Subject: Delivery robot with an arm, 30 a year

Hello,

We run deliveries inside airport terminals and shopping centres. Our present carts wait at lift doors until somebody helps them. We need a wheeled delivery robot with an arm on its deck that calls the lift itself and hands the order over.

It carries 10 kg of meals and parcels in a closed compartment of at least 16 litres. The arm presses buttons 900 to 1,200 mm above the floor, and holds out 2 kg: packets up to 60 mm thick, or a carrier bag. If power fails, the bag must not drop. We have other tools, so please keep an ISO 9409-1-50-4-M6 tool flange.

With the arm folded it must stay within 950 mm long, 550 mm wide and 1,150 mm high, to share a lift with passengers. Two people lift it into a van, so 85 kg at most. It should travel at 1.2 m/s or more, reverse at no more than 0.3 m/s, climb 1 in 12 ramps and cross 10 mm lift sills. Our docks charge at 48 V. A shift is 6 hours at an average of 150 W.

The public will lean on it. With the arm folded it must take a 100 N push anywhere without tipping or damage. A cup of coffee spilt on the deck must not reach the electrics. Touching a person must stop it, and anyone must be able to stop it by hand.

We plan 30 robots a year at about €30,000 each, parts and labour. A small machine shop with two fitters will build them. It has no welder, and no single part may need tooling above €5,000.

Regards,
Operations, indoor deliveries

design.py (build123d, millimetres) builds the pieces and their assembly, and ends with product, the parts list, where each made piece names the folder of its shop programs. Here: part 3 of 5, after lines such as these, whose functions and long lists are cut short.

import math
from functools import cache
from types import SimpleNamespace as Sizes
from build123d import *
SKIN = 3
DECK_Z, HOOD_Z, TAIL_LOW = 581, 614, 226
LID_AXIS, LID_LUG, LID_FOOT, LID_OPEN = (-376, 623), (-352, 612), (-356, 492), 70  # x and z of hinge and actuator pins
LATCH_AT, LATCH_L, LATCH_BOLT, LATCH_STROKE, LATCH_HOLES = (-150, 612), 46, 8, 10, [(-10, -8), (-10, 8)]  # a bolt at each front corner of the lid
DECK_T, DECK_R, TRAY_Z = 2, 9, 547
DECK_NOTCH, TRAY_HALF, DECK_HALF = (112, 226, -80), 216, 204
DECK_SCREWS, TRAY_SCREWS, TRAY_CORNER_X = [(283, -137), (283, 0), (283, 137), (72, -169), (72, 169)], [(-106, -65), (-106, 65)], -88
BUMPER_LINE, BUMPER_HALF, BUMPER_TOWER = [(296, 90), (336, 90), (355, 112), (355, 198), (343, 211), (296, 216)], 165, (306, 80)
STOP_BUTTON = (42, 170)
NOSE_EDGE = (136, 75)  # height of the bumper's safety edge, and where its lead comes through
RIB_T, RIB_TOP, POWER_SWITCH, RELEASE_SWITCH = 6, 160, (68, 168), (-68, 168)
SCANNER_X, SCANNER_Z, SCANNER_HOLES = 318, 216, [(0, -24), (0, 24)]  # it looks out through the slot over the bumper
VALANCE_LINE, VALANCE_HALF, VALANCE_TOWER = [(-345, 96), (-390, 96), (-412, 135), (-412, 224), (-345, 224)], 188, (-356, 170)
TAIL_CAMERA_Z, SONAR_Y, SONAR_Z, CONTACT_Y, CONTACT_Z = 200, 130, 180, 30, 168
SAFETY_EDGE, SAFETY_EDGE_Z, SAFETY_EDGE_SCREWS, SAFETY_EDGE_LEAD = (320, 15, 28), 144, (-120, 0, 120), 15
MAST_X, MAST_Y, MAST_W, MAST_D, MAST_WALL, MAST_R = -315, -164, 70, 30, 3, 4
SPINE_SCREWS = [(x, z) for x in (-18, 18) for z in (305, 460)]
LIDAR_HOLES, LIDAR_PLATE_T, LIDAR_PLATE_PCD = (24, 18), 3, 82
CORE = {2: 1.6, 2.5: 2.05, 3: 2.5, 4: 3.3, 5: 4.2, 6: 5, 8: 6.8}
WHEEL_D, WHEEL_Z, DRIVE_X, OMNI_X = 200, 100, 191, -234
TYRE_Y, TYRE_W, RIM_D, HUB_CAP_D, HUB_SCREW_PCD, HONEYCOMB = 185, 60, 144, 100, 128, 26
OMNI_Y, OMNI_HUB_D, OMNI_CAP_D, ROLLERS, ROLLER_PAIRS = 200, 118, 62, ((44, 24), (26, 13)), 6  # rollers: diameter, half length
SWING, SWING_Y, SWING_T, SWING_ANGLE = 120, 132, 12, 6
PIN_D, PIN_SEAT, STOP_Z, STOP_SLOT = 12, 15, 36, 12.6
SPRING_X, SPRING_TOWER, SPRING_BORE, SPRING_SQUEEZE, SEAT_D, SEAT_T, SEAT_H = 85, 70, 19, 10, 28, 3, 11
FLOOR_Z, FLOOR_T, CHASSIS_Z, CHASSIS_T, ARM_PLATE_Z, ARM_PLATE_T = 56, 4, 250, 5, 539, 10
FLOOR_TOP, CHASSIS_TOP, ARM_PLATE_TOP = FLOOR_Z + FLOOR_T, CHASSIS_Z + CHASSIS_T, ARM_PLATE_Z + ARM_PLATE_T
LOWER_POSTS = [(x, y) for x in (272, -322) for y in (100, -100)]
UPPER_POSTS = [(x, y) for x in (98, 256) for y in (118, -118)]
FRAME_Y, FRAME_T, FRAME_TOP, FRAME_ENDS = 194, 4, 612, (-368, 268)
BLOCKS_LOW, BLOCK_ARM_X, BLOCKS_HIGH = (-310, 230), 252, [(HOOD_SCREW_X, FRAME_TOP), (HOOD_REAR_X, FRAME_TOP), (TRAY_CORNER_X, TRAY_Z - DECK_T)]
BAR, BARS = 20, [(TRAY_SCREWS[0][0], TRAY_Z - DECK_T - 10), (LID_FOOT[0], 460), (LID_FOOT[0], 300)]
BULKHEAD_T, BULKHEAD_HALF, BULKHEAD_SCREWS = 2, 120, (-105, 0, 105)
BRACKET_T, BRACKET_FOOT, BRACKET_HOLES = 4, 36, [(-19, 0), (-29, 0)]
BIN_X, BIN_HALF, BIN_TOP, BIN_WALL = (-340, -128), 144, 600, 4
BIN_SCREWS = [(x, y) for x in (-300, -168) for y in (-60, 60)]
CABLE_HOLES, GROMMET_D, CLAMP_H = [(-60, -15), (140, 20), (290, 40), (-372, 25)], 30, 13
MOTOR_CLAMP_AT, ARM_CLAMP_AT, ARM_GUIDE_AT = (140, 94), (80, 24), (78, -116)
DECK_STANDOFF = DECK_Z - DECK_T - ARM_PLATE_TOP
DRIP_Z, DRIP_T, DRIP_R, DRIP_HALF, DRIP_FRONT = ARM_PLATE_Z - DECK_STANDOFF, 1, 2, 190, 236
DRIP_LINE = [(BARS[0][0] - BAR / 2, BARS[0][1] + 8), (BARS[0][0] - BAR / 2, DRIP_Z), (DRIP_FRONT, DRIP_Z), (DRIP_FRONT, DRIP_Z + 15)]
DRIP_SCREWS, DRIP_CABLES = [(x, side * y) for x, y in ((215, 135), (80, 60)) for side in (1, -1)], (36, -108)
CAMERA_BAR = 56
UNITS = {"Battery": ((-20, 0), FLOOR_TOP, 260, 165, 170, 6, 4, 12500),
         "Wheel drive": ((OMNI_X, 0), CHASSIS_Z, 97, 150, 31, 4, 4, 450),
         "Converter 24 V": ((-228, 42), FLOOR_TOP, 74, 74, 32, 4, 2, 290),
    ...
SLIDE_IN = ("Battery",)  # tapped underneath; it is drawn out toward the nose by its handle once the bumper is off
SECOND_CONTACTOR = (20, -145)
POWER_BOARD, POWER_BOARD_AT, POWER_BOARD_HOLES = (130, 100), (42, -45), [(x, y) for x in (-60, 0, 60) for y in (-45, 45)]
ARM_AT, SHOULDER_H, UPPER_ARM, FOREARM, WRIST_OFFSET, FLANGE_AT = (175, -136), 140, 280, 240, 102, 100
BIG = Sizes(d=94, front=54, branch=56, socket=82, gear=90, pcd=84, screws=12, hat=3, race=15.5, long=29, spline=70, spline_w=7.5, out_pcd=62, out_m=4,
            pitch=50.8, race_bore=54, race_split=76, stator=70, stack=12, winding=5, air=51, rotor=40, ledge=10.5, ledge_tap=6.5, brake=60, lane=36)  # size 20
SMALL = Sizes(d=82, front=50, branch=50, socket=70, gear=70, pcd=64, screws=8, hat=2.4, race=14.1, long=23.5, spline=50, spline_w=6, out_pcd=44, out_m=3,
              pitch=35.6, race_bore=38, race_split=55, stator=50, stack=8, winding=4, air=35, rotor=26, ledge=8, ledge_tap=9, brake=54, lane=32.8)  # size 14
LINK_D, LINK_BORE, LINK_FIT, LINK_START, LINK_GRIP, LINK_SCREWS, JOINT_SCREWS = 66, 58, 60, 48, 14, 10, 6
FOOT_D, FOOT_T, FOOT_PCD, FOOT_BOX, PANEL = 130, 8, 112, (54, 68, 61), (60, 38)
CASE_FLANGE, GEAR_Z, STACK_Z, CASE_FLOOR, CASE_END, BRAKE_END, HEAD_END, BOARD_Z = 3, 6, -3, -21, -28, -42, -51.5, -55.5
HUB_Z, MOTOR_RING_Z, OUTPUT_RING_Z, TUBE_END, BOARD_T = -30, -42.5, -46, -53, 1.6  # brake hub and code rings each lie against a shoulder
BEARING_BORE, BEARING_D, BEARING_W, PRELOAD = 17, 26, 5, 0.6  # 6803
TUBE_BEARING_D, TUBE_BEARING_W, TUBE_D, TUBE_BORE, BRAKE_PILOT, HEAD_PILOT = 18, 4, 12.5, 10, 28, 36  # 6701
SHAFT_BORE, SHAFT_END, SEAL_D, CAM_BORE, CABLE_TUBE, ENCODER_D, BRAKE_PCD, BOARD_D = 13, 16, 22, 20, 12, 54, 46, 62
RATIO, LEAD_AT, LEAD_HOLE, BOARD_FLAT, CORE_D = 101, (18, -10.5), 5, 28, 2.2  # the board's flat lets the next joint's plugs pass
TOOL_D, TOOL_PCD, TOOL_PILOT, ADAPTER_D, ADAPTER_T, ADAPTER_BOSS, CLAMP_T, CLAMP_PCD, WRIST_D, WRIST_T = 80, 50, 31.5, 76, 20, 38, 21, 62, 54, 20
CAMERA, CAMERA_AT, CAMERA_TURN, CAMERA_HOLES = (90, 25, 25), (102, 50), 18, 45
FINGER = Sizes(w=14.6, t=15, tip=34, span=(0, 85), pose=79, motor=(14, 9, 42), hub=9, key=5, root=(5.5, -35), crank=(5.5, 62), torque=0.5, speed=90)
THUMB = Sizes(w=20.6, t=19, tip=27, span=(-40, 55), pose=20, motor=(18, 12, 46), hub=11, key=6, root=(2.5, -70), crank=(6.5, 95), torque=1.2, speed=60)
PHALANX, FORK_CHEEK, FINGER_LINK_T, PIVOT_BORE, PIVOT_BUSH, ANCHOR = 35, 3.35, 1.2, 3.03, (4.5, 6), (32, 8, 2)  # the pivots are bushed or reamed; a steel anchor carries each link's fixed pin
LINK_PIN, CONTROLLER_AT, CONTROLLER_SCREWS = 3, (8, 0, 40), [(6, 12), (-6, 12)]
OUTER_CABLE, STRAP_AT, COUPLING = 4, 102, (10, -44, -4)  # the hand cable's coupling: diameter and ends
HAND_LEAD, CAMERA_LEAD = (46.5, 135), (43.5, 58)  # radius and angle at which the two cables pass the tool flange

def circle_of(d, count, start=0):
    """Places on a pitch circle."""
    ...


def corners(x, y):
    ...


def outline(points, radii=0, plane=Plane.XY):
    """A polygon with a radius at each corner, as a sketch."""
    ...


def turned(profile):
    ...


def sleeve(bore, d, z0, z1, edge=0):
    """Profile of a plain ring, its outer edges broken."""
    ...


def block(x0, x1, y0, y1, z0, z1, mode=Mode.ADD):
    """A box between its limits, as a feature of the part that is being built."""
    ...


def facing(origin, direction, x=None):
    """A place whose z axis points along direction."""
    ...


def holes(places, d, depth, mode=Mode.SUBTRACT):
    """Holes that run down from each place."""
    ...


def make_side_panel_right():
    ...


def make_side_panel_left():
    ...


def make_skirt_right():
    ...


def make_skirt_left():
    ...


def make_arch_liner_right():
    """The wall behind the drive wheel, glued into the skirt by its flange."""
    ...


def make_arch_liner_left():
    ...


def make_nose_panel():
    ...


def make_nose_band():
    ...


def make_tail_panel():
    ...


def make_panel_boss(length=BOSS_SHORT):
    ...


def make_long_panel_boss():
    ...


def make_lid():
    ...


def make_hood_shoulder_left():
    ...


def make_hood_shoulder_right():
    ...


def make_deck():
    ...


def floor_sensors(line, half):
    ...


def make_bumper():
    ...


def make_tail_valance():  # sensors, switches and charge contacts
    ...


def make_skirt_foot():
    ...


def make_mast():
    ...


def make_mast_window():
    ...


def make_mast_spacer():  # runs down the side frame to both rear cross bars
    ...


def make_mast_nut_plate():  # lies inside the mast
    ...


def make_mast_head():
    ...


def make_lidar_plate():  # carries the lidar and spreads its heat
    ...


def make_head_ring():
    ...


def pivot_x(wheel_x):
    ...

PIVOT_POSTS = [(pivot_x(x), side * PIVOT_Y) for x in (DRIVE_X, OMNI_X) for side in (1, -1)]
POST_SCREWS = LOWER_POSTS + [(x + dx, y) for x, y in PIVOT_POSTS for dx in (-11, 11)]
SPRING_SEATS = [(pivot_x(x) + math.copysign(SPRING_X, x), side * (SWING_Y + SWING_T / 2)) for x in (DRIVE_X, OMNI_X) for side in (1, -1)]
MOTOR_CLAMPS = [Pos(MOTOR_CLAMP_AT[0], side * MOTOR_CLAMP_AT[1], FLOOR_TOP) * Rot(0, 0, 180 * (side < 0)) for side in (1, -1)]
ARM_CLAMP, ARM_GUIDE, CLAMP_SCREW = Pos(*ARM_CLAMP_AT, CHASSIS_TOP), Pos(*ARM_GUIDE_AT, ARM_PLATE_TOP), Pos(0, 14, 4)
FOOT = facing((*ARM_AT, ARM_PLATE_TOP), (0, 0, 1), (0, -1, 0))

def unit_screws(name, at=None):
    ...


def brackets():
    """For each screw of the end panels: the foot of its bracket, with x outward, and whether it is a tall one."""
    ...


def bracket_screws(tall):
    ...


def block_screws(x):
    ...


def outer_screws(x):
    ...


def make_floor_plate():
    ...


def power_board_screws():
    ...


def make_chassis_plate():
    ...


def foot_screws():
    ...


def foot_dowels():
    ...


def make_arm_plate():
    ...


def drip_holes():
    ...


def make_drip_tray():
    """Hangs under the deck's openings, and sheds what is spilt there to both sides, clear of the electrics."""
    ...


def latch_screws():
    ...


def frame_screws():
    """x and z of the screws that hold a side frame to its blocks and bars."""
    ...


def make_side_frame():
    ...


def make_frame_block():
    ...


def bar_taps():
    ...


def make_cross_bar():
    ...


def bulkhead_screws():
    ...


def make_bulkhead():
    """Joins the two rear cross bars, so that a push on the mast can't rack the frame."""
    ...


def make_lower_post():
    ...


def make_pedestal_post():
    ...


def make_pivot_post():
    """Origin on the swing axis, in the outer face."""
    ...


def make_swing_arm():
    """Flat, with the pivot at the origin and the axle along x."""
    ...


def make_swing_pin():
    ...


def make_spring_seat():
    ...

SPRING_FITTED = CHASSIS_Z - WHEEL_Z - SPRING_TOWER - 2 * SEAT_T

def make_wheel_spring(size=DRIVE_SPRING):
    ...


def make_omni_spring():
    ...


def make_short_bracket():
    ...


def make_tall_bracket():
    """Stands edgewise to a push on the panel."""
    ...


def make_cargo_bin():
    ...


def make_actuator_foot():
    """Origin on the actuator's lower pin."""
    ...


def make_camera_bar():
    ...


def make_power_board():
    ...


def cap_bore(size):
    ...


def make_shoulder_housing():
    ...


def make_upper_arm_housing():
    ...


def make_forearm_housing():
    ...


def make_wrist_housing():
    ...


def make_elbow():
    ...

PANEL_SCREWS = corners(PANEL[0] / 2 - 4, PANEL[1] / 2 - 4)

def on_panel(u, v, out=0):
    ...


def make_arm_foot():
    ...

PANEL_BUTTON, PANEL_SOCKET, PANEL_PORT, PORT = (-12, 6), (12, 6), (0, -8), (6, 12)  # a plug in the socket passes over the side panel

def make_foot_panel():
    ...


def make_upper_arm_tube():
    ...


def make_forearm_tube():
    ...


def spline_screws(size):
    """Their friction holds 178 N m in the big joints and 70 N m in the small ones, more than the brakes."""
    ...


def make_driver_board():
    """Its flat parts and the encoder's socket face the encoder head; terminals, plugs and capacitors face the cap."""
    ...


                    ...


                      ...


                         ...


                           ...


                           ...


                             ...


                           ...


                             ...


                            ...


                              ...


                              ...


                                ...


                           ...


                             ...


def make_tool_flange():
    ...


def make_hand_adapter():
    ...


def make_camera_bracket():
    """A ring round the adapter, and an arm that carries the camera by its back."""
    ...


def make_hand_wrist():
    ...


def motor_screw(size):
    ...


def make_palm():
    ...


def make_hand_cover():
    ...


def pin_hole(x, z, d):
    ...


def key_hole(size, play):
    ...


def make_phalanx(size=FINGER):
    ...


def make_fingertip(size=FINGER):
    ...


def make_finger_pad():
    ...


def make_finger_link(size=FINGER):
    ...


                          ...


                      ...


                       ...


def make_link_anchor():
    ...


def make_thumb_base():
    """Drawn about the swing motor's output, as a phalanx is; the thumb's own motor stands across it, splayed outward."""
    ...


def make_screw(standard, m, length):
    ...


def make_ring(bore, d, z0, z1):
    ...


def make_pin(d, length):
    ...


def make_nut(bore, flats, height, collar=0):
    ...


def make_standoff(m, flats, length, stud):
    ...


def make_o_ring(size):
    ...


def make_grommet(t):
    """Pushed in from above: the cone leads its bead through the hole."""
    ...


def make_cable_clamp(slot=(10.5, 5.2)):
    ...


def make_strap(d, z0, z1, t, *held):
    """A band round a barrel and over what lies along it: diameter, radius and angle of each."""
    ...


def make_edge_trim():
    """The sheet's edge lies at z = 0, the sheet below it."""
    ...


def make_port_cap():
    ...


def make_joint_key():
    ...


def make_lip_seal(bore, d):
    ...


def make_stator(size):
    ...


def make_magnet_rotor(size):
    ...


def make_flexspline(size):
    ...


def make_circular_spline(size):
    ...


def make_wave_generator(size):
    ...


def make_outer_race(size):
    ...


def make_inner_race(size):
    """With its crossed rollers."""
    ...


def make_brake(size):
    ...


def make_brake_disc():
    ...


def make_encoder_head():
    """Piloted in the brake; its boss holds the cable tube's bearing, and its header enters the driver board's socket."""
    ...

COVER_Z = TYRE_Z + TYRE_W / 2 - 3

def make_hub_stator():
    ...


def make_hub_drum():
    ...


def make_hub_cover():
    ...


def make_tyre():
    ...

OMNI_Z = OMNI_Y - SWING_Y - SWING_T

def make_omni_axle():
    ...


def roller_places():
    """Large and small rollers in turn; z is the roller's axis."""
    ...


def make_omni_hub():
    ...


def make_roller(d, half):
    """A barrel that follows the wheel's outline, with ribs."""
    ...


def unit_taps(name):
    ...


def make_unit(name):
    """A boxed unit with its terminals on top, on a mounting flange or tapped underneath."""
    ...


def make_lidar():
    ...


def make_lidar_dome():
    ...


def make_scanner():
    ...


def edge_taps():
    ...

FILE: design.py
def make_safety_edge():
    """A hollow rubber profile with its contact strip, on a tapped rail."""
    length, w, height = SAFETY_EDGE
    with BuildPart() as edge:
        extrude(outline([(-w / 2, 0), (w / 2, 0), (w / 2, height), (-w / 2, height)], [0, 0, 7, 7], Plane.XZ), amount=length / 2, both=True)
        holes(edge_taps(), 4, 7)
    return edge.part


def latch_taps():
    return [facing((x, y, 0), (0, 0, -1)) for x, y in LATCH_HOLES]


def make_latch():
    with BuildPart() as latch:
        block(-16, 12, -13, 13, 0, LATCH_L)
        holes([(0, 0, LATCH_L)], LATCH_BOLT + 0.2, 26 + LATCH_STROKE)
        holes(latch_taps(), 4, 8)
    return latch.part


def make_latch_bolt():
    return turned([(0, LATCH_L - 26), (LATCH_BOLT, LATCH_L - 26), (LATCH_BOLT, LATCH_L + LATCH_STROKE + 2, 1.5), (0, LATCH_L + LATCH_STROKE + 2)])


def make_camera():
    """Its back lies on z = 0, with two M3 threads; it looks along z."""
    length, height, depth = CAMERA
    with BuildPart() as camera:
        with BuildSketch():
            SlotOverall(length, height, rotation=90)
        extrude(amount=depth)
        chamfer(camera.edges().group_by(Axis.Z)[0], 1.5)
        holes([(0, y, depth) for y in (-32, -17.5, 11, 32)], 9, 1)
        with Locations(*((x, y, 12) for x, y in corners(height / 2, 14))):  # vents
            Box(2, 24, 1.5, mode=Mode.SUBTRACT)
        holes([facing((0, side * CAMERA_HOLES / 2, 0), (0, 0, -1)) for side in (1, -1)], 3, 5)
    return camera.part


def make_panel_part(thread, length, head, height):
    """A button, socket or sensor for one panel hole; the panel's face is z = 0."""
    return turned([(0, -length), (thread, -length, 0.5), (thread, 0), (head, 0), (head, height, min(0.8, height / 3)), (0, height)])


STOP_DEEP = 47


def make_stop_head():
    return turned([(0, 14), (20, 14), (20, 19), (30, 21), (30, 32, 2.5), (0, 33)])


def make_stop_contacts():
    with BuildPart() as contacts:
        block(-14.75, 14.75, -14.75, 14.75, -19, -13)
        block(-10, 10, -19, 19, -STOP_DEEP, -19)
    return contacts.part


ACTUATOR_L = math.dist(LID_FOOT, LID_LUG)


def make_actuator_case():
    with BuildPart() as case:
        block(-9, 9, -10, 10, 9, ACTUATOR_L - 18)
        block(-4, 4, -4.7, 4.7, -4.5, 9)
        holes([(0, 0, ACTUATOR_L)], 9.2, 70)
        pin_hole(0, 0, 4.2)
    return case.part


def make_actuator_rod():
    with BuildPart() as rod:
        holes([(0, 0, ACTUATOR_L + 4.5)], 9, 72, Mode.ADD)
        pin_hole(0, ACTUATOR_L, 4.2)
    return rod.part


def make_worm_motor(size):
    """Motor and planetary stage lie along the digit; a bevel pair turns the worm, which lies across under its bronze wheel."""
    w, t, length = size.motor
    with BuildPart() as motor:
        extrude(outline([(-w / 2, -w - 5), (w / 2, -w - 5), (w / 2, w / 2), (-w / 2, w / 2)], [0, 0, w / 2 - 0.1, w / 2 - 0.1], Plane.XZ), amount=t / 2, both=True)
        with BuildSketch(Plane.XY.offset(-length + 1)):
            RectangleRounded(w - 2, t, 3)
        extrude(amount=length - w - 6)
        pin_hole(0, 0, size.hub + 0.1)
        holes([motor_screw(size) * Pos(0, 0, -3)], 2, 4.5)
    return motor.part


def make_worm_hub(size):
    with BuildPart() as hub:
        Cylinder(size.hub / 2, size.motor[1] + 0.4, rotation=(90, 0, 0))
        key_hole(size, 0.05)
    return hub.part


def make_key(size):
    with BuildPart() as key:
        Box(size.key, size.w - 0.6, size.key)
        chamfer(key.edges(), 0.2)
    return key.part


def make_drive_stud(length):
    return turned([(0, -length), (LINK_PIN, -length, 0.3), (LINK_PIN, 0), (5.2, 0), (5.2, 0.6), (3, 1.6), (0, 1.8)])


def make_hand_controller():
    with BuildPart() as module:
        block(-1.2, 0, -20, 20, -14, 14)
        with Locations((-1.2, 0, 0)), GridLocations(1, 12, 1, 3):
            Box(6, 8, 20, align=(Align.MAX, Align.CENTER, Align.CENTER))
        holes([facing((-1.2, y, z), (-1, 0, 0)) for y, z in CONTROLLER_SCREWS], 2.4, 1.2)
    return module.part


# ---------------------------------------------------------------- parts list

PIECES, MAKERS = {}, {}
AL, SHEET_AL, CAST_AL = "aluminium 6061-T6", "aluminium 5052-H32", "aluminium A356"
YELLOW, BLACK, WHITE = "#f5b014 plastic", "#17181a plastic", "#f4f4f0 paint"


def made(maker, material, finish, name=None):
    folder = maker.__name__.removeprefix("make_")
    name = name or folder.replace("_", " ").capitalize()
    PIECES[name], MAKERS[name] = {"folder": folder, "material": material, "finish": finish}, maker


def bought(name, sold_as, maker, *sizes, **facts):
    PIECES[name], MAKERS[name] = {"bought": sold_as, **facts}, lambda: maker(*sizes)
    return name


def threads(places, d, depth, pitch=None, male=False):
    """Threads that run down from each place."""
    places = [p if isinstance(p, Location) else Pos(*p) for p in places]
    return [{"male": male, "d": d, "pitch": pitch or round(d - CORE[d], 2), "from": point(p), "to": point(p * Pos(0, 0, -depth))} for p in places]


def point(place, *local):
    return [round(v, 3) for v in (place * Pos(*local) if local else place).position]


def way(place, x=0, y=0, z=1):
    return [round(v, 6) for v in ((place * Pos(x, y, z)).position - place.position).normalized()]


for makers, material, finish in [
        ((make_side_panel_right, make_side_panel_left, make_nose_panel), "ABS", YELLOW),
        ((make_skirt_right, make_skirt_left, make_nose_band, make_tail_panel), "ABS", BLACK),
        ((make_panel_boss, make_long_panel_boss), "ABS", "#a87410 plastic"),
        ((make_lid, make_hood_shoulder_left, make_hood_shoulder_right, make_bumper, make_tail_valance, make_mast_head, make_arch_liner_right, make_arch_liner_left), "PA12", "#1d1e21 paint"),
        ((make_skirt_foot, make_actuator_foot), "PA12", "grey plastic"),
        ((make_camera_bracket, make_palm, make_hand_cover, make_thumb_base), "PA12", WHITE),
        ((make_phalanx, make_fingertip, make_thumb_phalanx, make_thumb_tip), "PA12", "#c4c6c8 paint"),
        ((make_deck,), SHEET_AL, "#15171a paint"),
        ((make_foot_panel,), SHEET_AL, "black anodised aluminium"),
        ((make_chassis_plate, make_side_frame, make_bulkhead, make_camera_bar, make_lidar_plate, make_drip_tray), SHEET_AL, "aluminium"),
        ((make_arm_plate, make_mast_spacer, make_mast_nut_plate, make_frame_block, make_cross_bar, make_pedestal_post, make_spring_seat, make_tall_bracket), AL, "aluminium"),
        ((make_lower_post, make_pivot_post), AL, "black anodised aluminium"),
        ((make_mast,), "aluminium 6063-T6", "#17181a paint"),
        ((make_mast_window,), "acrylic", "#2a2420 plastic"),
        ((make_head_ring, make_tool_flange, make_hand_adapter, make_hand_wrist, make_big_output_flange, make_small_output_flange), AL, "anodised aluminium"),
        ((make_big_motor_case, make_small_motor_case, make_big_seal_plate, make_small_seal_plate), AL, "aluminium"),
        ((make_big_cap_ring, make_small_cap_ring), AL, "#ea4f1c anodised aluminium"),
        ((make_big_cap, make_small_cap), "acetal (POM)", "#f4f4f0 plastic"),
        ((make_swing_pin,), "alloy steel 42CrMo4", "blackened steel"),
        ((make_upper_arm_tube, make_forearm_tube), AL, WHITE),
        ((make_arm_foot, make_shoulder_housing, make_upper_arm_housing, make_elbow, make_forearm_housing, make_wrist_housing), CAST_AL, WHITE),
        ((make_floor_plate, make_swing_arm, make_short_bracket), "mild steel S235", "black zinc steel"),
        ((make_big_rotor_shaft, make_small_rotor_shaft), "alloy steel 42CrMo4", "bright steel"),
        ((make_big_cable_tube, make_small_cable_tube), "stainless steel 303", "stainless steel"),
        ((make_finger_link, make_thumb_link, make_link_anchor), "stainless steel 304", "stainless steel"),
        ((make_wheel_spring, make_omni_spring), "spring steel", "black paint"),
        ((make_finger_pad,), "rubber NBR", "grey rubber"),
        ((make_cargo_bin,), "HDPE", "light grey plastic"),
        ((make_driver_board, make_power_board), "FR4", "green")]:
    for maker in makers:
        made(maker, material, finish)

for kind, size, frame, rated, torque, holding, grams in (("Big", BIG, 20, (52, 64), 0.9, 1.3, (62, 95, 90, 250, 205, 220, 97, 170)), ("Small", SMALL, 14, (10, 14), 0.25, 0.6, (30, 40, 30, 145, 115, 70, 35, 130))):
    brake = f"spring-applied ring brake {holding} N m, 24 V 5 W, bore 16 with flat, {size.brake} x 14"
    gear = f"strain wave reducer, hat type with crossed roller bearing, size {frame}, 100 to 1, {rated[1]} N m mean load, {rated[0]} N m at 2000 rpm"
    motor = f"frameless torque motor {size.stator} x {size.stack}, bore {size.rotor}, {torque} N m, 48 V"
    steel = lambda g: dict(material="bearing steel", finish="bright steel", grams=g)
    bought(f"{kind} flexspline", gear, make_flexspline, size, **steel(grams[0]))
    bought(f"{kind} circular spline", gear, make_circular_spline, size, **steel(grams[1]))
    bought(f"{kind} wave generator", gear, make_wave_generator, size, **steel(grams[2]))
    bought(f"{kind} crossed roller outer ring", gear, make_outer_race, size, **steel(grams[3]))
    bought(f"{kind} crossed roller inner ring", gear, make_inner_race, size, **steel(grams[4]),
           threads=threads([(x, y, GEAR_Z + size.long - size.spline_w) for x, y in spline_screws(size)], size.out_m, 8))
    bought(f"{kind} stator", motor, make_stator, size, material="laminated steel and copper", finish="copper", grams=grams[5])
    bought(f"{kind} magnet rotor", motor, make_magnet_rotor, size, material="steel and neodymium", finish="nickel", grams=grams[6])
    bought(f"{kind} brake", brake, make_brake, size, material="steel", finish="zinc steel", grams=grams[7], threads=threads([facing((x, y, BRAKE_END), (0, 0, -1)) for x, y in circle_of(BRAKE_PCD, 3)], 3, 8))
    bought(f"{kind} brake disc", brake, make_brake_disc, material="steel", finish="blackened steel", grams=18)
    bought(f"{kind} output seal", f"rotary lip seal {size.gear - 10} x {size.gear} x 4", make_lip_seal, size.gear - 10, size.gear, material="rubber NBR", finish="black rubber", grams=5)
    bought(f"{kind} cap O-ring", f"ORING {cap_bore(size) - 2.4:g}x1.5", make_o_ring, size, material="rubber NBR", finish="black rubber")

HUB_MOTOR = "hub servo motor 8 inch, 48 V 200 W, 7 N m, with encoder, 10 N m holding brake and two sealed bearings"  # both brakes give 0.25 g, too little to tip the robot
OMNI = "omni wheel 200 mm, single row, on two sealed bearings, with axle"
LATCH = "solenoid bolt 12 V 4 W, 10 mm stroke, 5 N, sprung shut"
ACTUATOR = "linear actuator 12 V 8 W, 200 N, 35 mm stroke, 8 mm/s, with adjustable end switches, holds 100 N unpowered"
LIDAR, STOP = "dome lidar 360 degrees, 65 x 65 x 60, 12 V 7 W", "emergency stop button, 22 mm hole, 30 mm head, 2 NC, 24 V 3 A"
bought("Rotor bearing outer ring", "BEARING 6803", make_ring, 20.3, BEARING_D, 0, BEARING_W)
bought("Rotor bearing inner ring", "BEARING 6803", make_ring, BEARING_BORE, 19.9, 0, BEARING_W)
for ring, bore, d, grams in (("outer", 14.6, TUBE_BEARING_D, 2), ("inner", CABLE_TUBE, 14.2, 1.1)):
    bought(f"Tube bearing {ring} ring", "thin section ball bearing 6701, 12 x 18 x 4", make_ring, bore, d, 0, TUBE_BEARING_W, material="bearing steel", finish="bright steel", grams=grams)
bought("Joint key", "parallel key DIN 6885 A 5 x 5 x 12", make_joint_key, material="steel C45", finish="bright steel", grams=2.1)
bought("Wave washer", "bearing preload wave washer 21.5 x 25.6, 1.2 free", make_ring, 21.5, 25.6, 0, PRELOAD, material="spring steel", grams=0.4)
bought("Shaft seal", f"rotary lip seal {SEAL_D} x 28 x 4", make_lip_seal, SEAL_D, 28, material="rubber NBR", finish="black rubber", grams=2)
bought("Motor encoder ring", "magnetic code ring 16 x 30 x 3, 17 bit", make_ring, SHAFT_END, 30, MOTOR_RING_Z - 3, MOTOR_RING_Z, material="steel", finish="blackened steel", grams=9)
bought("Output encoder ring", "magnetic code ring 12 x 22 x 2.5, 19 bit", make_ring, CABLE_TUBE + 0.02, 22, OUTPUT_RING_Z - 2.5, OUTPUT_RING_Z, material="steel", finish="blackened steel", grams=4)
bought("Encoder head", "dual absolute magnetic encoder head 54, 3.3 V 0.04 A, SPI", make_encoder_head, material="PBT", finish="black plastic", grams=20)
bought("Hub motor stator", HUB_MOTOR, make_hub_stator, material="steel", finish="bright steel", grams=1750, threads=threads([(0, 0, -SWING_T + 0.5)], 12, 20.5, 1.75, True))
bought("Hub motor drum", HUB_MOTOR, make_hub_drum, material="aluminium", finish="aluminium", grams=1300, threads=threads([(x, y, COVER_Z) for x, y in circle_of(HUB_SCREW_PCD, 6, 35)], 4, 10))
bought("Hub motor cover", HUB_MOTOR, make_hub_cover, material="aluminium", finish="#d8d6cc paint", grams=190)
bought("Tyre", "honeycomb solid tyre 200 x 60", make_tyre, material="rubber", finish="black rubber", grams=820)
bought("Omni axle", OMNI, make_omni_axle, material="steel", finish="bright steel", grams=230, threads=threads([(0, 0, -SWING_T + 0.5)], 12, 20.5, 1.75, True))
bought("Omni hub", OMNI, make_omni_hub, material="aluminium", finish="aluminium", grams=900)
bought("Omni bearing cap", OMNI, make_ring, 15.4, OMNI_CAP_D, OMNI_Z + 16, OMNI_Z + 18, material="steel", finish="black paint", grams=40)
bought("Large roller", OMNI, make_roller, *ROLLERS[0], material="rubber", finish="black rubber", grams=80)
bought("Small roller", OMNI, make_roller, *ROLLERS[1], material="rubber", finish="black rubber", grams=16)
bought("Axle nut", "ISO7040 M12", make_nut, 12, 18, 10.8, 3.6)
bought("Axle washer", "ISO7089 M12", make_ring, 13, 24, 0, 2.5)
bought("Thrust washer", "bronze thrust washer 12 x 24 x 1", make_ring, 12.2, 24, 0, 1, material="bronze", finish="bronze", grams=3)
bought("Swing bush", "flanged plain bush 12 x 14 x 7, flange 20, bronze", turned, [(12.03, -6), (14.03, -6), (14.03, 0), (20, 0), (20, 1), (12.03, 1)], material="bronze", finish="bronze", grams=4)
for name, sold_as, finish in (("Battery", "LiFePO4 battery pack 48 V 30 Ah, 60 A, with protection board, thermistor and remote on-off input", "#202226 paint"),
                              ("Wheel drive", "dual hub servo drive 48 V, 2 x 15 A, CAN, with brake outputs, 24 V brake release input and chopper", "black paint"),
                              ("Converter 24 V", "DC converter 48 V to 24 V, 5 A", "aluminium"), ("Converter 12 V", "DC converter 48 V to 12 V, 10 A", "aluminium"),
                              ("Braking resistor", "braking resistor 10 ohm 100 W, with thermal cut-out", "gold"), ("Computer", "fanless computer 12 V 40 W, CAN, RS-485, Ethernet, USB 3, 12 V outputs, speaker", "black paint"),
                              ("Router", "cellular router 12 V 5 W", "grey paint"), ("Arm controller", "arm motion controller 48 V, CAN, with precharge and electronic fuse (15 A)", "aluminium"),
                              ("Contactor", "DC contactor 48 V 80 A, coil 24 V", "black plastic"), ("Safety relay", "two-channel safety relay 24 V, with safety edge and watchdog inputs, 3 NO and 1 NC contact of 6 A", "yellow plastic"),
                              ("Main fuse", "two-way fuse block 58 V, with a 40 A and a 15 A fuse", "black plastic")):
    tapped = {"threads": threads(unit_taps(name), UNITS[name][5], UNITS[name][5] + 4)} if name in SLIDE_IN else {}
    bought(name, sold_as, make_unit, name, material="aluminium", finish=finish, grams=UNITS[name][7], **tapped)
bought("Lidar", LIDAR, make_lidar, material="aluminium", finish="aluminium", grams=240, threads=threads([facing((x, y, 0), (0, 0, -1)) for x, y in corners(*LIDAR_HOLES)], 3, 6))
bought("Lidar dome", LIDAR, make_lidar_dome, material="PC", finish="#16405c plastic", grams=25)
bought("Depth camera", "stereo depth camera 90 x 25 x 25, USB 3, 5 V 3 W", make_camera, material="aluminium", finish="aluminium", grams=72,
       threads=threads([facing((0, side * CAMERA_HOLES / 2, 0), (0, 0, -1)) for side in (1, -1)], 3, 5))
PANEL_PITCH = {22: 1.5, 19: 1, 18: 1, 12: 1, 6: 1}
for name, sold_as, sizes, finish, grams in (("Stop button", STOP, (22, 13, 29.5, 14), "chrome", 18), ("Power switch", "latching push switch 19 mm, 58 V 1 A", (19, 28, 22, 1.5), "stainless steel", 20),
                                            ("Release switch", "latching push switch 19 mm, 58 V 1 A", (19, 28, 22, 1.5), "stainless steel", 20),
                                            ("Sonar", "ultrasonic sensor M18, 12 V 0.5 W", (18, 30, 22, 1.5), "black plastic", 30),
                                            ("Floor sensor", "optical distance sensor M18, 12 V 0.4 W", (18, 30, 22, 1.5), "black plastic", 25),
                                            ("Arm button", "lit push button 12 mm, 24 V 1 A", (12, 16, 15, 3), "#58c060 plastic", 8), ("Arm socket", "M12 panel socket, 8 poles, 24 V 2 A", (12, 14, 15, 9), "black plastic", 14),
                                            ("Charge contact", "charge contact stud M6, 58 V 10 A", (6, 16, 22, 3), "brass", 14)):
    bought(name, sold_as, make_panel_part, *sizes, material="brass", finish=finish, grams=grams, threads=threads([(0, 0, 0)], sizes[0], sizes[1], PANEL_PITCH[sizes[0]], True))

for m, flats in ((22, 26), (19, 22), (18, 22), (12, 15), (6, 10)):
    bought(f"Panel nut M{m}", f"panel nut M{m} x {PANEL_PITCH[m]}", make_nut, m, flats, 3, material="brass", finish="nickel", grams=round((0.87 * flats ** 2 - 0.785 * m ** 2) * 0.025, 1), threads=threads([(0, 0, 3)], m, 3, PANEL_PITCH[m]))
bought("Stop button contacts", STOP, make_stop_contacts, material="PA6", finish="grey plastic", grams=28)
bought("Stop button head", STOP, make_stop_head, material="PC", finish="#c01818 plastic", grams=10)
bought("Lid actuator", ACTUATOR, make_actuator_case, material="PA6", finish="black plastic", grams=50)
bought("Lid actuator rod", ACTUATOR, make_actuator_rod, material="aluminium", finish="aluminium", grams=10)
bought("Lid latch", LATCH, make_latch, material="steel", finish="zinc steel", grams=120, threads=threads(latch_taps(), 4, 8))
bought("Lid latch bolt", LATCH, make_latch_bolt, material="steel", finish="nickel", grams=15)
bought("Scanner", "planar laser scanner 38 x 38 x 30, USB, 5 V 1 W", make_scanner, material="PC", finish="black plastic", grams=45)
bought("Safety edge", "safety contact edge 15 x 28 x 320 on an aluminium rail, 8k2, 24 V 10 mA", make_safety_edge, material="aluminium and EPDM", finish="black rubber", grams=130, threads=threads(edge_taps(), 4, 7))
FINGER.names = Sizes(motor="Finger motor", phalanx="Phalanx", tip="Fingertip", link="Finger link", pin="Knuckle pin", key="Knuckle key", stud="Link stud")
THUMB.names = Sizes(motor="Thumb motor", phalanx="Thumb phalanx", tip="Thumb tip", link="Thumb link", pin="Thumb pin", key="Thumb key", stud="Thumb stud")
for size, watts, loaded in ((FINGER, 3, 10), (THUMB, 5, 7)):
    motor = f"micro worm gear motor 12 V {watts} W, {size.speed // 6} rpm free, {size.torque} N m at {loaded} rpm, {size.key} mm square hollow output, with three-wire position sensor"
    across, stainless = round(size.w - 0.6), lambda volume: dict(material="stainless steel", finish="stainless steel", grams=round(0.0079 * volume, 1))
    bought(size.names.motor, motor, make_worm_motor, size, material="steel", finish="nickel", grams=round(0.0034 * math.prod(size.motor)), threads=threads([motor_screw(size) * Pos(0, 0, -3)], 2, 4.5))
    bought(f"{size.names.motor} hub", motor, make_worm_hub, size, material="bronze", finish="bronze", grams=size.hub - 7)
    bought(size.names.pin, f"grooved pin 3 x {across}", make_pin, LINK_PIN, across, **stainless(7 * across))
    bought(size.names.key, f"parallel key DIN 6885 B {size.key} x {size.key} x {across}", make_key, size, **stainless(size.key ** 2 * across))
    bought(size.names.stud, f"round head grooved pin 3 x {across + 2}", make_drive_stud, across + 2, **stainless(7 * across + 40))
bought("Hand controller", "six-channel DC servo module 12 V, 6 x 1 A, with six position inputs and current limits, RS-485", make_hand_controller, material="FR4", finish="green", grams=9)
bought("Link pin", "grooved pin 3 x 4", make_pin, LINK_PIN, 4, material="stainless steel", finish="stainless steel", grams=0.2)
bought("Pivot bush", "plain bush 3 x 4.5 x 6, sintered bronze", make_ring, PIVOT_BORE, PIVOT_BUSH[0] - 0.04, -PIVOT_BUSH[1] / 2, PIVOT_BUSH[1] / 2, material="bronze", finish="bronze", grams=0.4)
bought("Lid pin", "grooved pin 4 x 18", make_pin, 4, 18, material="stainless steel", finish="stainless steel", grams=1.8)
bought("Flange dowel", "ISO2338 6x12", make_pin, 6, 12)
bought("Foot dowel", "ISO2338 8x16", make_pin, 8, 16)
bought("Insert M3", "INSERT M3x6", make_ring, 3, 4, -6, 0)
bought("Insert M5", "INSERT M5x10", make_ring, 5, 6, -10, 0)
for name, m, flats, length, stud in (("Deck standoff", 4, 7, DECK_STANDOFF, 8), ("Board standoff", 3, 5.5, 10, 5)):
    bought(name, f"hexagon standoff M{m} x {length}, male and female", make_standoff, m, flats, length, stud, material="brass", finish="nickel", grams=length * m / 12,
           threads=threads([(0, 0, length)], m, min(length - 1, 10)) + threads([(0, 0, 0)], m, stud, male=True))
for name, t in (("Chassis grommet", CHASSIS_T), ("Arm plate grommet", ARM_PLATE_T), ("Tray grommet", DRIP_T)):
    bought(name, f"quick-fit rubber grommet for a {GROMMET_D} mm hole, {GROMMET_D} x {GROMMET_D - 6}, {t} mm panel", make_grommet, t, material="rubber", finish="black rubber", grams=t)
bought("Lead bush", "silicone sleeve 4 x 5.1 x 7", make_ring, LEAD_HOLE - 1, LEAD_HOLE + 0.1, CASE_END, CASE_FLOOR, material="silicone", finish="grey rubber", grams=0.1)
bought("Hand cable bush", "rubber strain relief sleeve 4 x 6.2 x 11", make_ring, 4, 6.2, -11.5, -0.5, material="rubber", finish="black rubber", grams=0.3)
bought("Cable clamp", "lined cable clamp for one 5 mm or two 4 mm cables", make_cable_clamp, material="PA6", finish="black plastic", grams=4)
bought("Cable guide", "cable guide, eye 12 x 7", make_cable_clamp, (12, 7), material="PA6", finish="black plastic", grams=4)
bought("Edge trim", "clip-on edge trim for 2 mm sheet, 60 long", make_edge_trim, material="PVC", finish="black plastic", grams=2)
bought("Port cap", "rubber blanking cap for a 6 x 12 opening", make_port_cap, material="rubber", finish="grey rubber", grams=1)
bought("Hand coupling", "M8 plug and cable socket, keyed, 4 poles, 30 V 4 A", turned, sleeve(0, *COUPLING, 2), material="PA6", finish="black plastic", grams=12)
bought("Bin spacer", "spacer sleeve 5.3 x 18 x 8", make_ring, 5.3, 18, 0, 8, material="aluminium", finish="aluminium", grams=5)
bought("Bin washer", "large washer 5.3 x 15", make_ring, 5.3, 15, 0, 1.2, material="stainless steel", finish="stainless steel", grams=1.5)
bought("Forearm strap", "hook and loop cable strap 10 mm", make_strap, LINK_D, -5, 5, 1.5, (9.5, LINK_D / 2 + 2, 0), material="fabric", finish="dark grey fabric", grams=3)
bought("Wrist strap", "hook and loop cable strap 15 mm", make_strap, TOOL_D - 4, -22, -7, 2, (COUPLING[0], *HAND_LEAD), (OUTER_CABLE, *CAMERA_LEAD), material="fabric", finish="black fabric", grams=6)
bought("Wrist tie", "cable tie 2.5 mm", make_strap, ADAPTER_D, 2, 4.5, 1, (OUTER_CABLE, *HAND_LEAD), (OUTER_CABLE, *CAMERA_LEAD), material="PA6", finish="black plastic", grams=1, flexible=True)


# ---------------------------------------------------------------- where each copy goes, and in what order

PLACES, BODIES = {name: [] for name in PIECES}, {"body": []}
JOINS, JOINTS, DRIVES, COUPLES, LOOPS, STOPS, SPRINGS, CABLES, WHEELS = ([] for _ in range(9))
UP, DOWN, HERE = [0, 0, 1], [0, 0, -1], Location()
SCREW_NAMES = {"ISO4762": "Cap screw M", "ISO7380": "Button screw M", "ISO10642": "Countersunk screw M", "TAPPING": "Tapping screw "}


def put(name, place=HERE, body="body"):
    PLACES.setdefault(name, []).append(place)
    copy = f"{name}-{len(PLACES[name])}"
    BODIES.setdefault(body, []).append(copy)
    return copy


def first(*copies):
    return {"put": list(copies)}


def go(copies, direction, travel):
    return {"put": copies if isinstance(copies, list) else [copies], "from": direction, "travel": travel}


def via(copy, *moves):
    return {"put": [copy], "path": [[round(v * length, 3) for v in direction] for direction, length in moves]}


def group(name, *steps):
    return {"group": name, "steps": list(steps)}


def add_on(name, place, body="body", sign=1, travel=40, to=None, by=None):
    """One copy that comes along its own z axis, and may be joined to another."""
    copy = put(name, place, body)
    if to:
        JOINS.append([copy, to, by])
    return go(copy, way(place, z=sign), travel)


def screws(standard, m, length, places, body="body", finish="blackened steel"):
    """Screws with their heads toward each place's z axis: one step for each direction. Those that go into metal take threadlocker."""
    name = bought(f"{SCREW_NAMES[standard]}{m}x{length}", f"{standard} {'' if standard == 'TAPPING' else 'M'}{m}x{length}", make_screw, standard, m, length, finish=finish)
    steps = {}
    for place in places:
        steps.setdefault(tuple(round(v, 3) + 0 for v in way(place)), go([], way(place), length + 15))["put"].append(put(name, place, body))
    return list(steps.values())


def above(places, z):
    return [Pos(x, y, z) for x, y in places]


def below(places, z):
    return [facing((x, y, z), DOWN) for x, y in places]


def inserts(m, places, into, body="body"):  # they are knurled and set with heat, not pressed cold
    return [add_on(f"Insert M{m}", place, body, travel=15, to=into, by="press") for place in places]


def hinge(name, on, moves, at, axis, span=None, **more):
    JOINTS.append({"name": name, "type": "hinge", "on": on, "moves": moves, "at": at, "axis": axis, **({"range": span} if span else {}), **more})


def drive(joint, by, rated, peak, speed, brake=False):
    DRIVES.append({"joint": joint, "by": by, "rated": rated, "peak": peak, "speed": speed, "brake": brake})


def cable(d, *stations, finish="black rubber"):
    CABLES.append({"d": d, "finish": finish, "through": [list(s) for s in stations]})


def leads(across, *stations):
    """A finger motor's red and black lead and the three-core lead of its position sensor, side by side."""
    for shift, finish in ((1.1, "red rubber"), (0, "black rubber"), (-1.1, "grey rubber")):
        cable(1, *((body, [round(p + shift * a, 3) for p, a in zip(position, across)], direction) for body, position, direction in stations), finish=finish)


def at(body, place, position, direction):
    return body, point(place, *position), way(place, *direction)


def panel_fitting(name, m, place, thickness):
    return [add_on(name, place, travel=45), add_on(f"Panel nut M{m}", place * Pos(0, 0, -thickness - 3), sign=-1, travel=36)]


def stop_button(place):
    steps = panel_fitting("Stop button", 22, place, SKIN)
    steps[0]["put"].append(put("Stop button head", place))
    return [*steps, add_on("Stop button contacts", place, sign=-1)]


def cable_clamps(places, name="Cable clamp"):
    return [go([put(name, place) for place in places], UP, 20), *screws("ISO4762", 4, 8, [place * CLAMP_SCREW for place in places])]


def terminal(name, across=0, centre=None):
    (x, y), level, length, _, height, *_ = UNITS[name]
    (x, y), up = centre or (x, y), -1 if level == CHASSIS_Z else 1
    return "body", [x + length / 2 - 10, y + across, level + up * height], [0, 0, up]


def unit_on_plate(name, centre=None):
    (x, y), level, _, _, height, m, _, _ = UNITS[name]
    x, y = centre or (x, y)
    if name in SLIDE_IN:
        return [go(put(name, Pos(x, y, level)), [1, 0, 0], 480), *screws("ISO4762", m, m + 6, below(unit_screws(name), FLOOR_Z))]
    if level == CHASSIS_Z:  # it hangs under the chassis plate, out of the battery's way
        return [add_on(name, Pos(x, y, level) * Rot(180, 0, 0)), *screws("ISO4762", m, 8, below(unit_screws(name), level - 3))]
    return [add_on(name, Pos(x, y, level), travel=300), *screws("ISO4762", m, 8, above(unit_screws(name, centre), level + 3))]


def suspension(x, side):
    """A swing arm on its post, with its wheel and spring; gives the steps."""
    name, out = f"{'drive' if x > 0 else 'omni'} {'left' if side > 0 else 'right'}", [0, side, 0]
    arm, wheel, px, toward = f"{name} arm", f"{name} wheel", pivot_x(x), math.copysign(1, x)
    face = facing((px, side * (SWING_Y - 1.2), WHEEL_Z), out)
    axle = facing((x, side * (SWING_Y + SWING_T), WHEEL_Z), out, (-side, 0, 0))
    seat = Pos(px + toward * SPRING_X, side * (SWING_Y + SWING_T / 2), WHEEL_Z + SPRING_TOWER)
    swing = put("Swing arm", facing((px, side * (SWING_Y + SWING_T / 2), WHEEL_Z), (0, -toward, 0), (toward, 0, 0)), arm)
    bushes = [facing((px, side * y, WHEEL_Z), (0, side * sign, 0)) for y, sign in ((SWING_Y, -1), (SWING_Y + SWING_T, 1))]
    guide = Pos(0, 0, STOP_Z) * face  # the stop pin's two washers also keep the arm upright
    pivot, stop = put("Swing pin", face), put("Swing pin", guide)
    steps = [group(arm, first(swing), *(add_on("Swing bush", b, arm, travel=10, to=swing, by="press") for b in bushes), add_on("Spring seat", seat, arm, travel=5),
                   *screws("ISO4762", 5, 20, [seat * Pos(0, 0, SEAT_H)], arm)),
             go("@" + arm, out, 80), go(put("Thrust washer", guide), UP, 35), add_on("Thrust washer", guide * Pos(0, 0, SWING_T + 1.4)), go([pivot, stop], out, 45),
             *screws("ISO4762", 8, 45, [place * Pos(0, 0, SWING_T + 5.4) for place in (face, guide)])]
    hinge(arm, "body", arm, point(face), [0, -toward, 0], [0, SWING_ANGLE])  # the spring holds it on its lower stop, so the base stands firm under the arm
    hinge(wheel, arm, wheel, point(axle), [0, 1, 0])
    STOPS.extend({"joint": arm, "at": a, "between": [swing, stop]} for a in (0, SWING_ANGLE))
    if x > 0:
        stator, drum, cover, tyre = put("Hub motor stator", axle, arm), *(put(n, axle, wheel) for n in ("Hub motor drum", "Hub motor cover", "Tyre"))
        JOINS.append([tyre, drum, "glue"])
        steps += [group(wheel, first(stator, drum, cover), *screws("ISO7380", 4, 10, [axle * Pos(u, v, COVER_Z + 3) for u, v in circle_of(HUB_SCREW_PCD, 6, 35)], wheel), go(tyre, out, 90)),
                  go("@" + wheel, out, 80)]
        drive(wheel, [stator, drum], 7, 20, 870, brake=True)
        WHEELS.append([wheel, tyre])
        lane = [("body", [u, side * MOTOR_CLAMP_AT[1], FLOOR_TOP + CLAMP_H], [-1, 0, 0]) for u in (MOTOR_CLAMP_AT[0] + 6, MOTOR_CLAMP_AT[0] - 6, -130)]  # beside the battery
        cable(5, at(arm, axle, (0, 0, -SWING_T - 20), (0, 0, -1)), *lane, *back([terminal("Wheel drive", side * 40)]))
    else:
        rollers = []
        for k, (small, place) in enumerate(roller_places(), 1):
            rollers.append(put("Small roller" if small else "Large roller", axle * place, f"{name} roller {k}"))
            hinge(f"{name} roller {k}", wheel, f"{name} roller {k}", point(axle * place), way(axle * place))
        steps.append(go([put("Omni axle", axle, arm), put("Omni hub", axle, wheel), put("Omni bearing cap", axle, wheel), *rollers], out, 80))
        WHEELS.append([wheel, *rollers])
    inside = axle * Pos(0, 0, -SWING_T) * Rot(180, 0, 0)
    spring = put("Wheel spring" if x > 0 else "Omni spring", seat * Pos(0, 0, SEAT_T))
    SPRINGS.append({"copy": spring, "from": [arm, point(seat, 0, 0, SEAT_T)], "to": ["body", point(seat, 0, 0, SEAT_T + SPRING_FITTED)]})
    return [*steps, add_on("Axle washer", inside, arm, travel=25), add_on("Axle nut", inside * Pos(0, 0, 2.5), arm, travel=25), go(spring, UP, 90)]


def lower_chassis():
    posts = [put("Lower post", Pos(x, y, FLOOR_TOP) * Rot(0, 0, 30)) for x, y in LOWER_POSTS]
    posts += [put("Pivot post", Pos(x, math.copysign(SWING_Y - 1.2, y), WHEEL_Z) * Rot(0, 0, 180 * (y < 0))) for x, y in PIVOT_POSTS]
    return [first(put("Floor plate", Pos(0, 0, FLOOR_Z))), go(posts, UP, 20), *screws("ISO4762", 6, 16, below(POST_SCREWS, FLOOR_Z)),
            *(step for x in (DRIVE_X, OMNI_X) for side in (-1, 1) for step in suspension(x, side)),
            *(step for name, unit in UNITS.items() if unit[1] == FLOOR_TOP and name not in SLIDE_IN for step in unit_on_plate(name)), *cable_clamps(MOTOR_CLAMPS)]


def frame_block(x, side, z, hanging=False):
    return put("Frame block", Pos(x, side * FRAME_Y, z) * Rot(0, 0, 180 * (side < 0)) * Rot(0, 180 * hanging, 0))


def hung_box(name, tower, line, half):
    """Bumper or valance with its inserts and floor sensors, screwed under the chassis plate."""
    shell, towers = put(name), [(tower[0], side * tower[1]) for side in (1, -1)]
    return shell, towers, [first(shell), *inserts(5, above(towers, CHASSIS_Z), shell), *(step for place in floor_sensors(line, half) for step in panel_fitting("Floor sensor", 18, place, SKIN))]


def chassis_deck():
    bumper, front, front_steps = hung_box("Bumper", BUMPER_TOWER, BUMPER_LINE, BUMPER_HALF)
    valance, rear, rear_steps = hung_box("Tail valance", VALANCE_TOWER, VALANCE_LINE, VALANCE_HALF)
    button, face = facing((BUMPER_LINE[2][0], *STOP_BUTTON), (1, 0, 0)), VALANCE_LINE[2][0]
    tail = lambda y, z: facing((face, y, z), (-1, 0, 0))
    back = facing((face + 28, 0, TAIL_CAMERA_Z), (1, 0, 0), (0, 1, 0))
    nose, edge_z = BUMPER_LINE[2][0], NOSE_EDGE[0]
    stop_steps = [add_on("Safety edge", facing((nose, 0, edge_z), (1, 0, 0), UP)), *screws("ISO4762", 4, 8, [facing((nose - SKIN, y, edge_z), (-1, 0, 0)) for y in SAFETY_EDGE_SCREWS]),
                  *stop_button(button)]
    scanner = Pos(SCANNER_X, 0, SCANNER_Z)
    front_steps += [*inserts(3, [scanner * Pos(x, y) for x, y in SCANNER_HOLES], bumper), add_on("Scanner", scanner), *screws("ISO7380", 3, 8, [scanner * Pos(x, y, 3) for x, y in SCANNER_HOLES])]
    rear_steps += [add_on("Safety edge", facing((face, 0, SAFETY_EDGE_Z), (-1, 0, 0), UP)), *screws("ISO4762", 4, 8, [facing((face + SKIN, y, SAFETY_EDGE_Z), (1, 0, 0)) for y in SAFETY_EDGE_SCREWS])]
    plate_steps = [first(put("Chassis plate", Pos(0, 0, CHASSIS_Z))), go([put("Chassis grommet", place) for place in above(CABLE_HOLES, CHASSIS_Z)], UP, 12),
                   go([put("Spring seat", place) for place in below(SPRING_SEATS, CHASSIS_Z)], DOWN, 10), *screws("ISO4762", 5, 16, below(SPRING_SEATS, CHASSIS_Z - SEAT_H)),
                   go([frame_block(x, side, CHASSIS_TOP) for x in BLOCKS_LOW for side in (1, -1)], UP, 10),
                   *screws("ISO4762", 5, 14, below([p for x in BLOCKS_LOW for p in block_screws(x)], CHASSIS_Z)),
                   go([put("Pedestal post", place) for place in above(UPPER_POSTS, CHASSIS_TOP)], UP, 10), *screws("ISO4762", 6, 16, below(UPPER_POSTS, CHASSIS_Z)),
                   go([put("Tall bracket", foot * Rot(90, 0, 0)) for foot, tall in brackets() if tall], UP, 20), *screws("ISO4762", 5, 14, below(bracket_screws(True), CHASSIS_Z)),
                   *unit_on_plate("Wheel drive")]
    board = [Pos(x, y, CHASSIS_TOP) for x, y in power_board_screws()]
    return [group("chassis", *plate_steps), go("@chassis", UP, 60), *screws("ISO4762", 6, 20, above(POST_SCREWS, CHASSIS_TOP)),
            *(step for name in SLIDE_IN for step in unit_on_plate(name)),
            group("bumper", *front_steps, *stop_steps), go("@bumper", [1, 0, 0], 100), *screws("ISO4762", 5, 14, above(front, CHASSIS_TOP)),
            group("valance", *rear_steps, *inserts(3, [back * Pos(side * CAMERA_BAR, 0) for side in (1, -1)], valance),
                  *(step for side in (1, -1) for step in panel_fitting("Sonar", 18, tail(side * SONAR_Y, SONAR_Z), SKIN) + panel_fitting("Charge contact", 6, tail(side * CONTACT_Y, CONTACT_Z), SKIN)),
                  *panel_fitting("Power switch", 19, tail(*POWER_SWITCH), SKIN), *panel_fitting("Release switch", 19, tail(*RELEASE_SWITCH), SKIN),
                  group("tail camera", first(put("Camera bar", back)), add_on("Depth camera", facing(back.position, (-1, 0, 0), (0, 0, 1)), travel=10),
                        *screws("ISO7380", 3, 6, [back * Pos(side * CAMERA_HOLES / 2, 0, 2) for side in (1, -1)])),
                  go("@tail camera", [1, 0, 0], 80), *screws("ISO7380", 3, 8, [back * Pos(side * CAMERA_BAR, 0, 2) for side in (1, -1)])),
            go("@valance", [-1, 0, 0], 100), *screws("ISO4762", 5, 14, above(rear, CHASSIS_TOP)),
            go([put("Short bracket", foot) for foot, tall in brackets() if not tall], UP, 20),
            *screws("ISO4762", 5, 10, above(bracket_screws(False), CHASSIS_TOP + BRACKET_T)), *cable_clamps([ARM_CLAMP]),
            *(step for name, unit in UNITS.items() if unit[1] == CHASSIS_TOP for step in unit_on_plate(name)), *unit_on_plate("Contactor", SECOND_CONTACTOR),
            go([put("Board standoff", place) for place in board], UP, 20), add_on("Power board", Pos(*POWER_BOARD_AT, CHASSIS_TOP + 10), travel=300),
            *screws("ISO7380", 3, 6, [place * Pos(0, 0, 11.6) for place in board]),
            go([put("Bin spacer", place) for place in above(BIN_SCREWS, CHASSIS_TOP)], UP, 20), add_on("Cargo bin", HERE, travel=300),
            go([put("Bin washer", place) for place in above(BIN_SCREWS, CHASSIS_TOP + 8 + BIN_WALL)], UP, 350), *screws("ISO7380", 5, 18, above(BIN_SCREWS, CHASSIS_TOP + 9.2 + BIN_WALL))]


def outside_frame(x, z, side, out=0):
    return facing((x, side * (FRAME_Y + FRAME_T + out), z), (0, side, 0))


def upper_frame():
    frames = {side: put("Side frame", Plane.XZ.offset(FRAME_Y if side < 0 else -FRAME_Y - FRAME_T).location) for side in (-1, 1)}
    foot, wall = Pos(LID_FOOT[0], 0, LID_FOOT[1]), Plane.YZ.offset(BARS[1][0] + BAR / 2).location
    bars = [put("Cross bar", Pos(x, 0, z) * Rot(0, 0, 0 if k else 180)) for k, (x, z) in enumerate(BARS)]
    tray = group("drip tray", first(put("Drip tray")), go([put("Tray grommet", place) for place in above(drip_holes(), DRIP_Z - DRIP_T)], UP, 10), go(bars[0], [1, 0, 0], 10),
                 *screws("ISO7380", 4, 10, [facing((DRIP_LINE[0][0] - DRIP_T, y, BARS[0][1]), (-1, 0, 0)) for y in BULKHEAD_SCREWS]))
    return [group("arm plate", first(put("Arm plate", Pos(0, 0, ARM_PLATE_Z))), go([frame_block(BLOCK_ARM_X, side, ARM_PLATE_Z, True) for side in (1, -1)], DOWN, 10),
                  *screws("ISO4762", 5, 20, above(block_screws(BLOCK_ARM_X), ARM_PLATE_TOP)), go([put("Deck standoff", place) for place in above(DECK_SCREWS, ARM_PLATE_TOP)], UP, 15),
                  add_on("Arm plate grommet", Pos(*ARM_AT, ARM_PLATE_Z), travel=18), *cable_clamps([ARM_GUIDE], "Cable guide"),
                  go([put("Deck standoff", place) for place in below(DRIP_SCREWS, ARM_PLATE_Z)], DOWN, 15), tray, go("@drip tray", DOWN, 50), *screws("ISO4762", 4, 8, below(DRIP_SCREWS, DRIP_Z - DRIP_T))),
            go("@arm plate", UP, 100), *screws("ISO4762", 6, 20, above(UPPER_POSTS, ARM_PLATE_TOP)),
            group("mast side", first(frames[-1]), go(put("Mast spacer", Plane.XZ.offset(MAST_D / 2 - MAST_Y).location * Pos(MAST_X, 0)), [0, 1, 0], 20),
                  *screws("ISO4762", 5, 16, [outside_frame(MAST_X + x, z, -1) for x, z in SPINE_SCREWS])),
            group("bulkhead", first(put("Bulkhead", wall)), go(bars[1:], [-1, 0, 0], 20), *screws("ISO7380", 4, 10, [wall * Pos(y, z, BULKHEAD_T) for y, z in bulkhead_screws()])),
            go("@mast side", [0, -1, 0], 40), go("@bulkhead", [0, 1, 0], 420), go(frames[1], [0, 1, 0], 40),
            go([frame_block(x, side, z, True) for x, z in BLOCKS_HIGH for side in (1, -1)], UP, 50),
            *screws("ISO4762", 6, 16, [outside_frame(x, z, side) for side in (1, -1) for x, z in frame_screws()]),
            add_on("Actuator foot", foot, travel=160), *screws("ISO4762", 4, 14, [Pos(LID_FOOT[0], y, BARS[1][1] + BAR / 2 + 6) for y in bar_taps()[2:]])]


def foot_and_deck():
    panel = FOOT * on_panel(0, 0)
    trim = facing((DECK_NOTCH[0], DECK_NOTCH[2] - 51, DECK_Z - DECK_T / 2), (1, 0, 0), UP)
    return [group("foot", first(put("Arm foot", FOOT)),
                  group("foot panel", first(put("Foot panel", panel)), *panel_fitting("Arm button", 12, panel * Pos(*PANEL_BUTTON, 2), 2), *panel_fitting("Arm socket", 12, panel * Pos(*PANEL_SOCKET, 2), 2),
                        add_on("Port cap", panel * Pos(*PANEL_PORT, 2), travel=15, to="Foot panel-1", by="press")),
                  go("@foot panel", way(panel), 30), *screws("ISO7380", 3, 8, [panel * Pos(u, v, 2) for u, v in PANEL_SCREWS])),
            *(add_on("Foot dowel", FOOT * place * Pos(0, 0, -ARM_PLATE_T), travel=20, to="Arm plate-1", by="press") for place in foot_dowels()),
            go("@foot", UP, 100), *screws("ISO4762", 6, 18, above(foot_screws(), ARM_PLATE_TOP + FOOT_T)),
            add_on("Deck", HERE, travel=120), add_on("Edge trim", trim, travel=8, to="Deck-1", by="clamp"), *screws("ISO7380", 5, 10, above(outer_screws(TRAY_CORNER_X), TRAY_Z)),
            *screws("ISO7380", 4, 10, above(DECK_SCREWS[:3], DECK_Z) + above(TRAY_SCREWS, TRAY_Z)), *screws("ISO7380", 4, 8, above(DECK_SCREWS[3:], DECK_Z), finish="stainless steel")]


UNLATCHED = {"left latch": LATCH_STROKE, "right latch": LATCH_STROKE}


def lid_latches():
    """Gives the steps, and how far each bolt is pushed back while the hood goes on."""
    steps, pushed = [], {}
    for side, name in zip((1, -1), UNLATCHED):
        place = facing((LATCH_AT[0], side * FRAME_Y, LATCH_AT[1]), (0, -side, 0), UP)
        case, bolt = put("Lid latch", place), put("Lid latch bolt", place, name)
        JOINTS.append({"name": name, "type": "slide", "on": "body", "moves": name, "at": point(place), "axis": [0, side, 0], "range": [0, LATCH_STROKE]})
        drive(name, [case, bolt], 5, 5, 100)
        steps += [go([case, bolt], UP, 40), *screws("ISO7380", 4, 10, [outside_frame(x, z, side) for x, z in latch_screws()])]
        pushed[bolt] = [0, side * LATCH_STROKE, 0]
    return steps, pushed
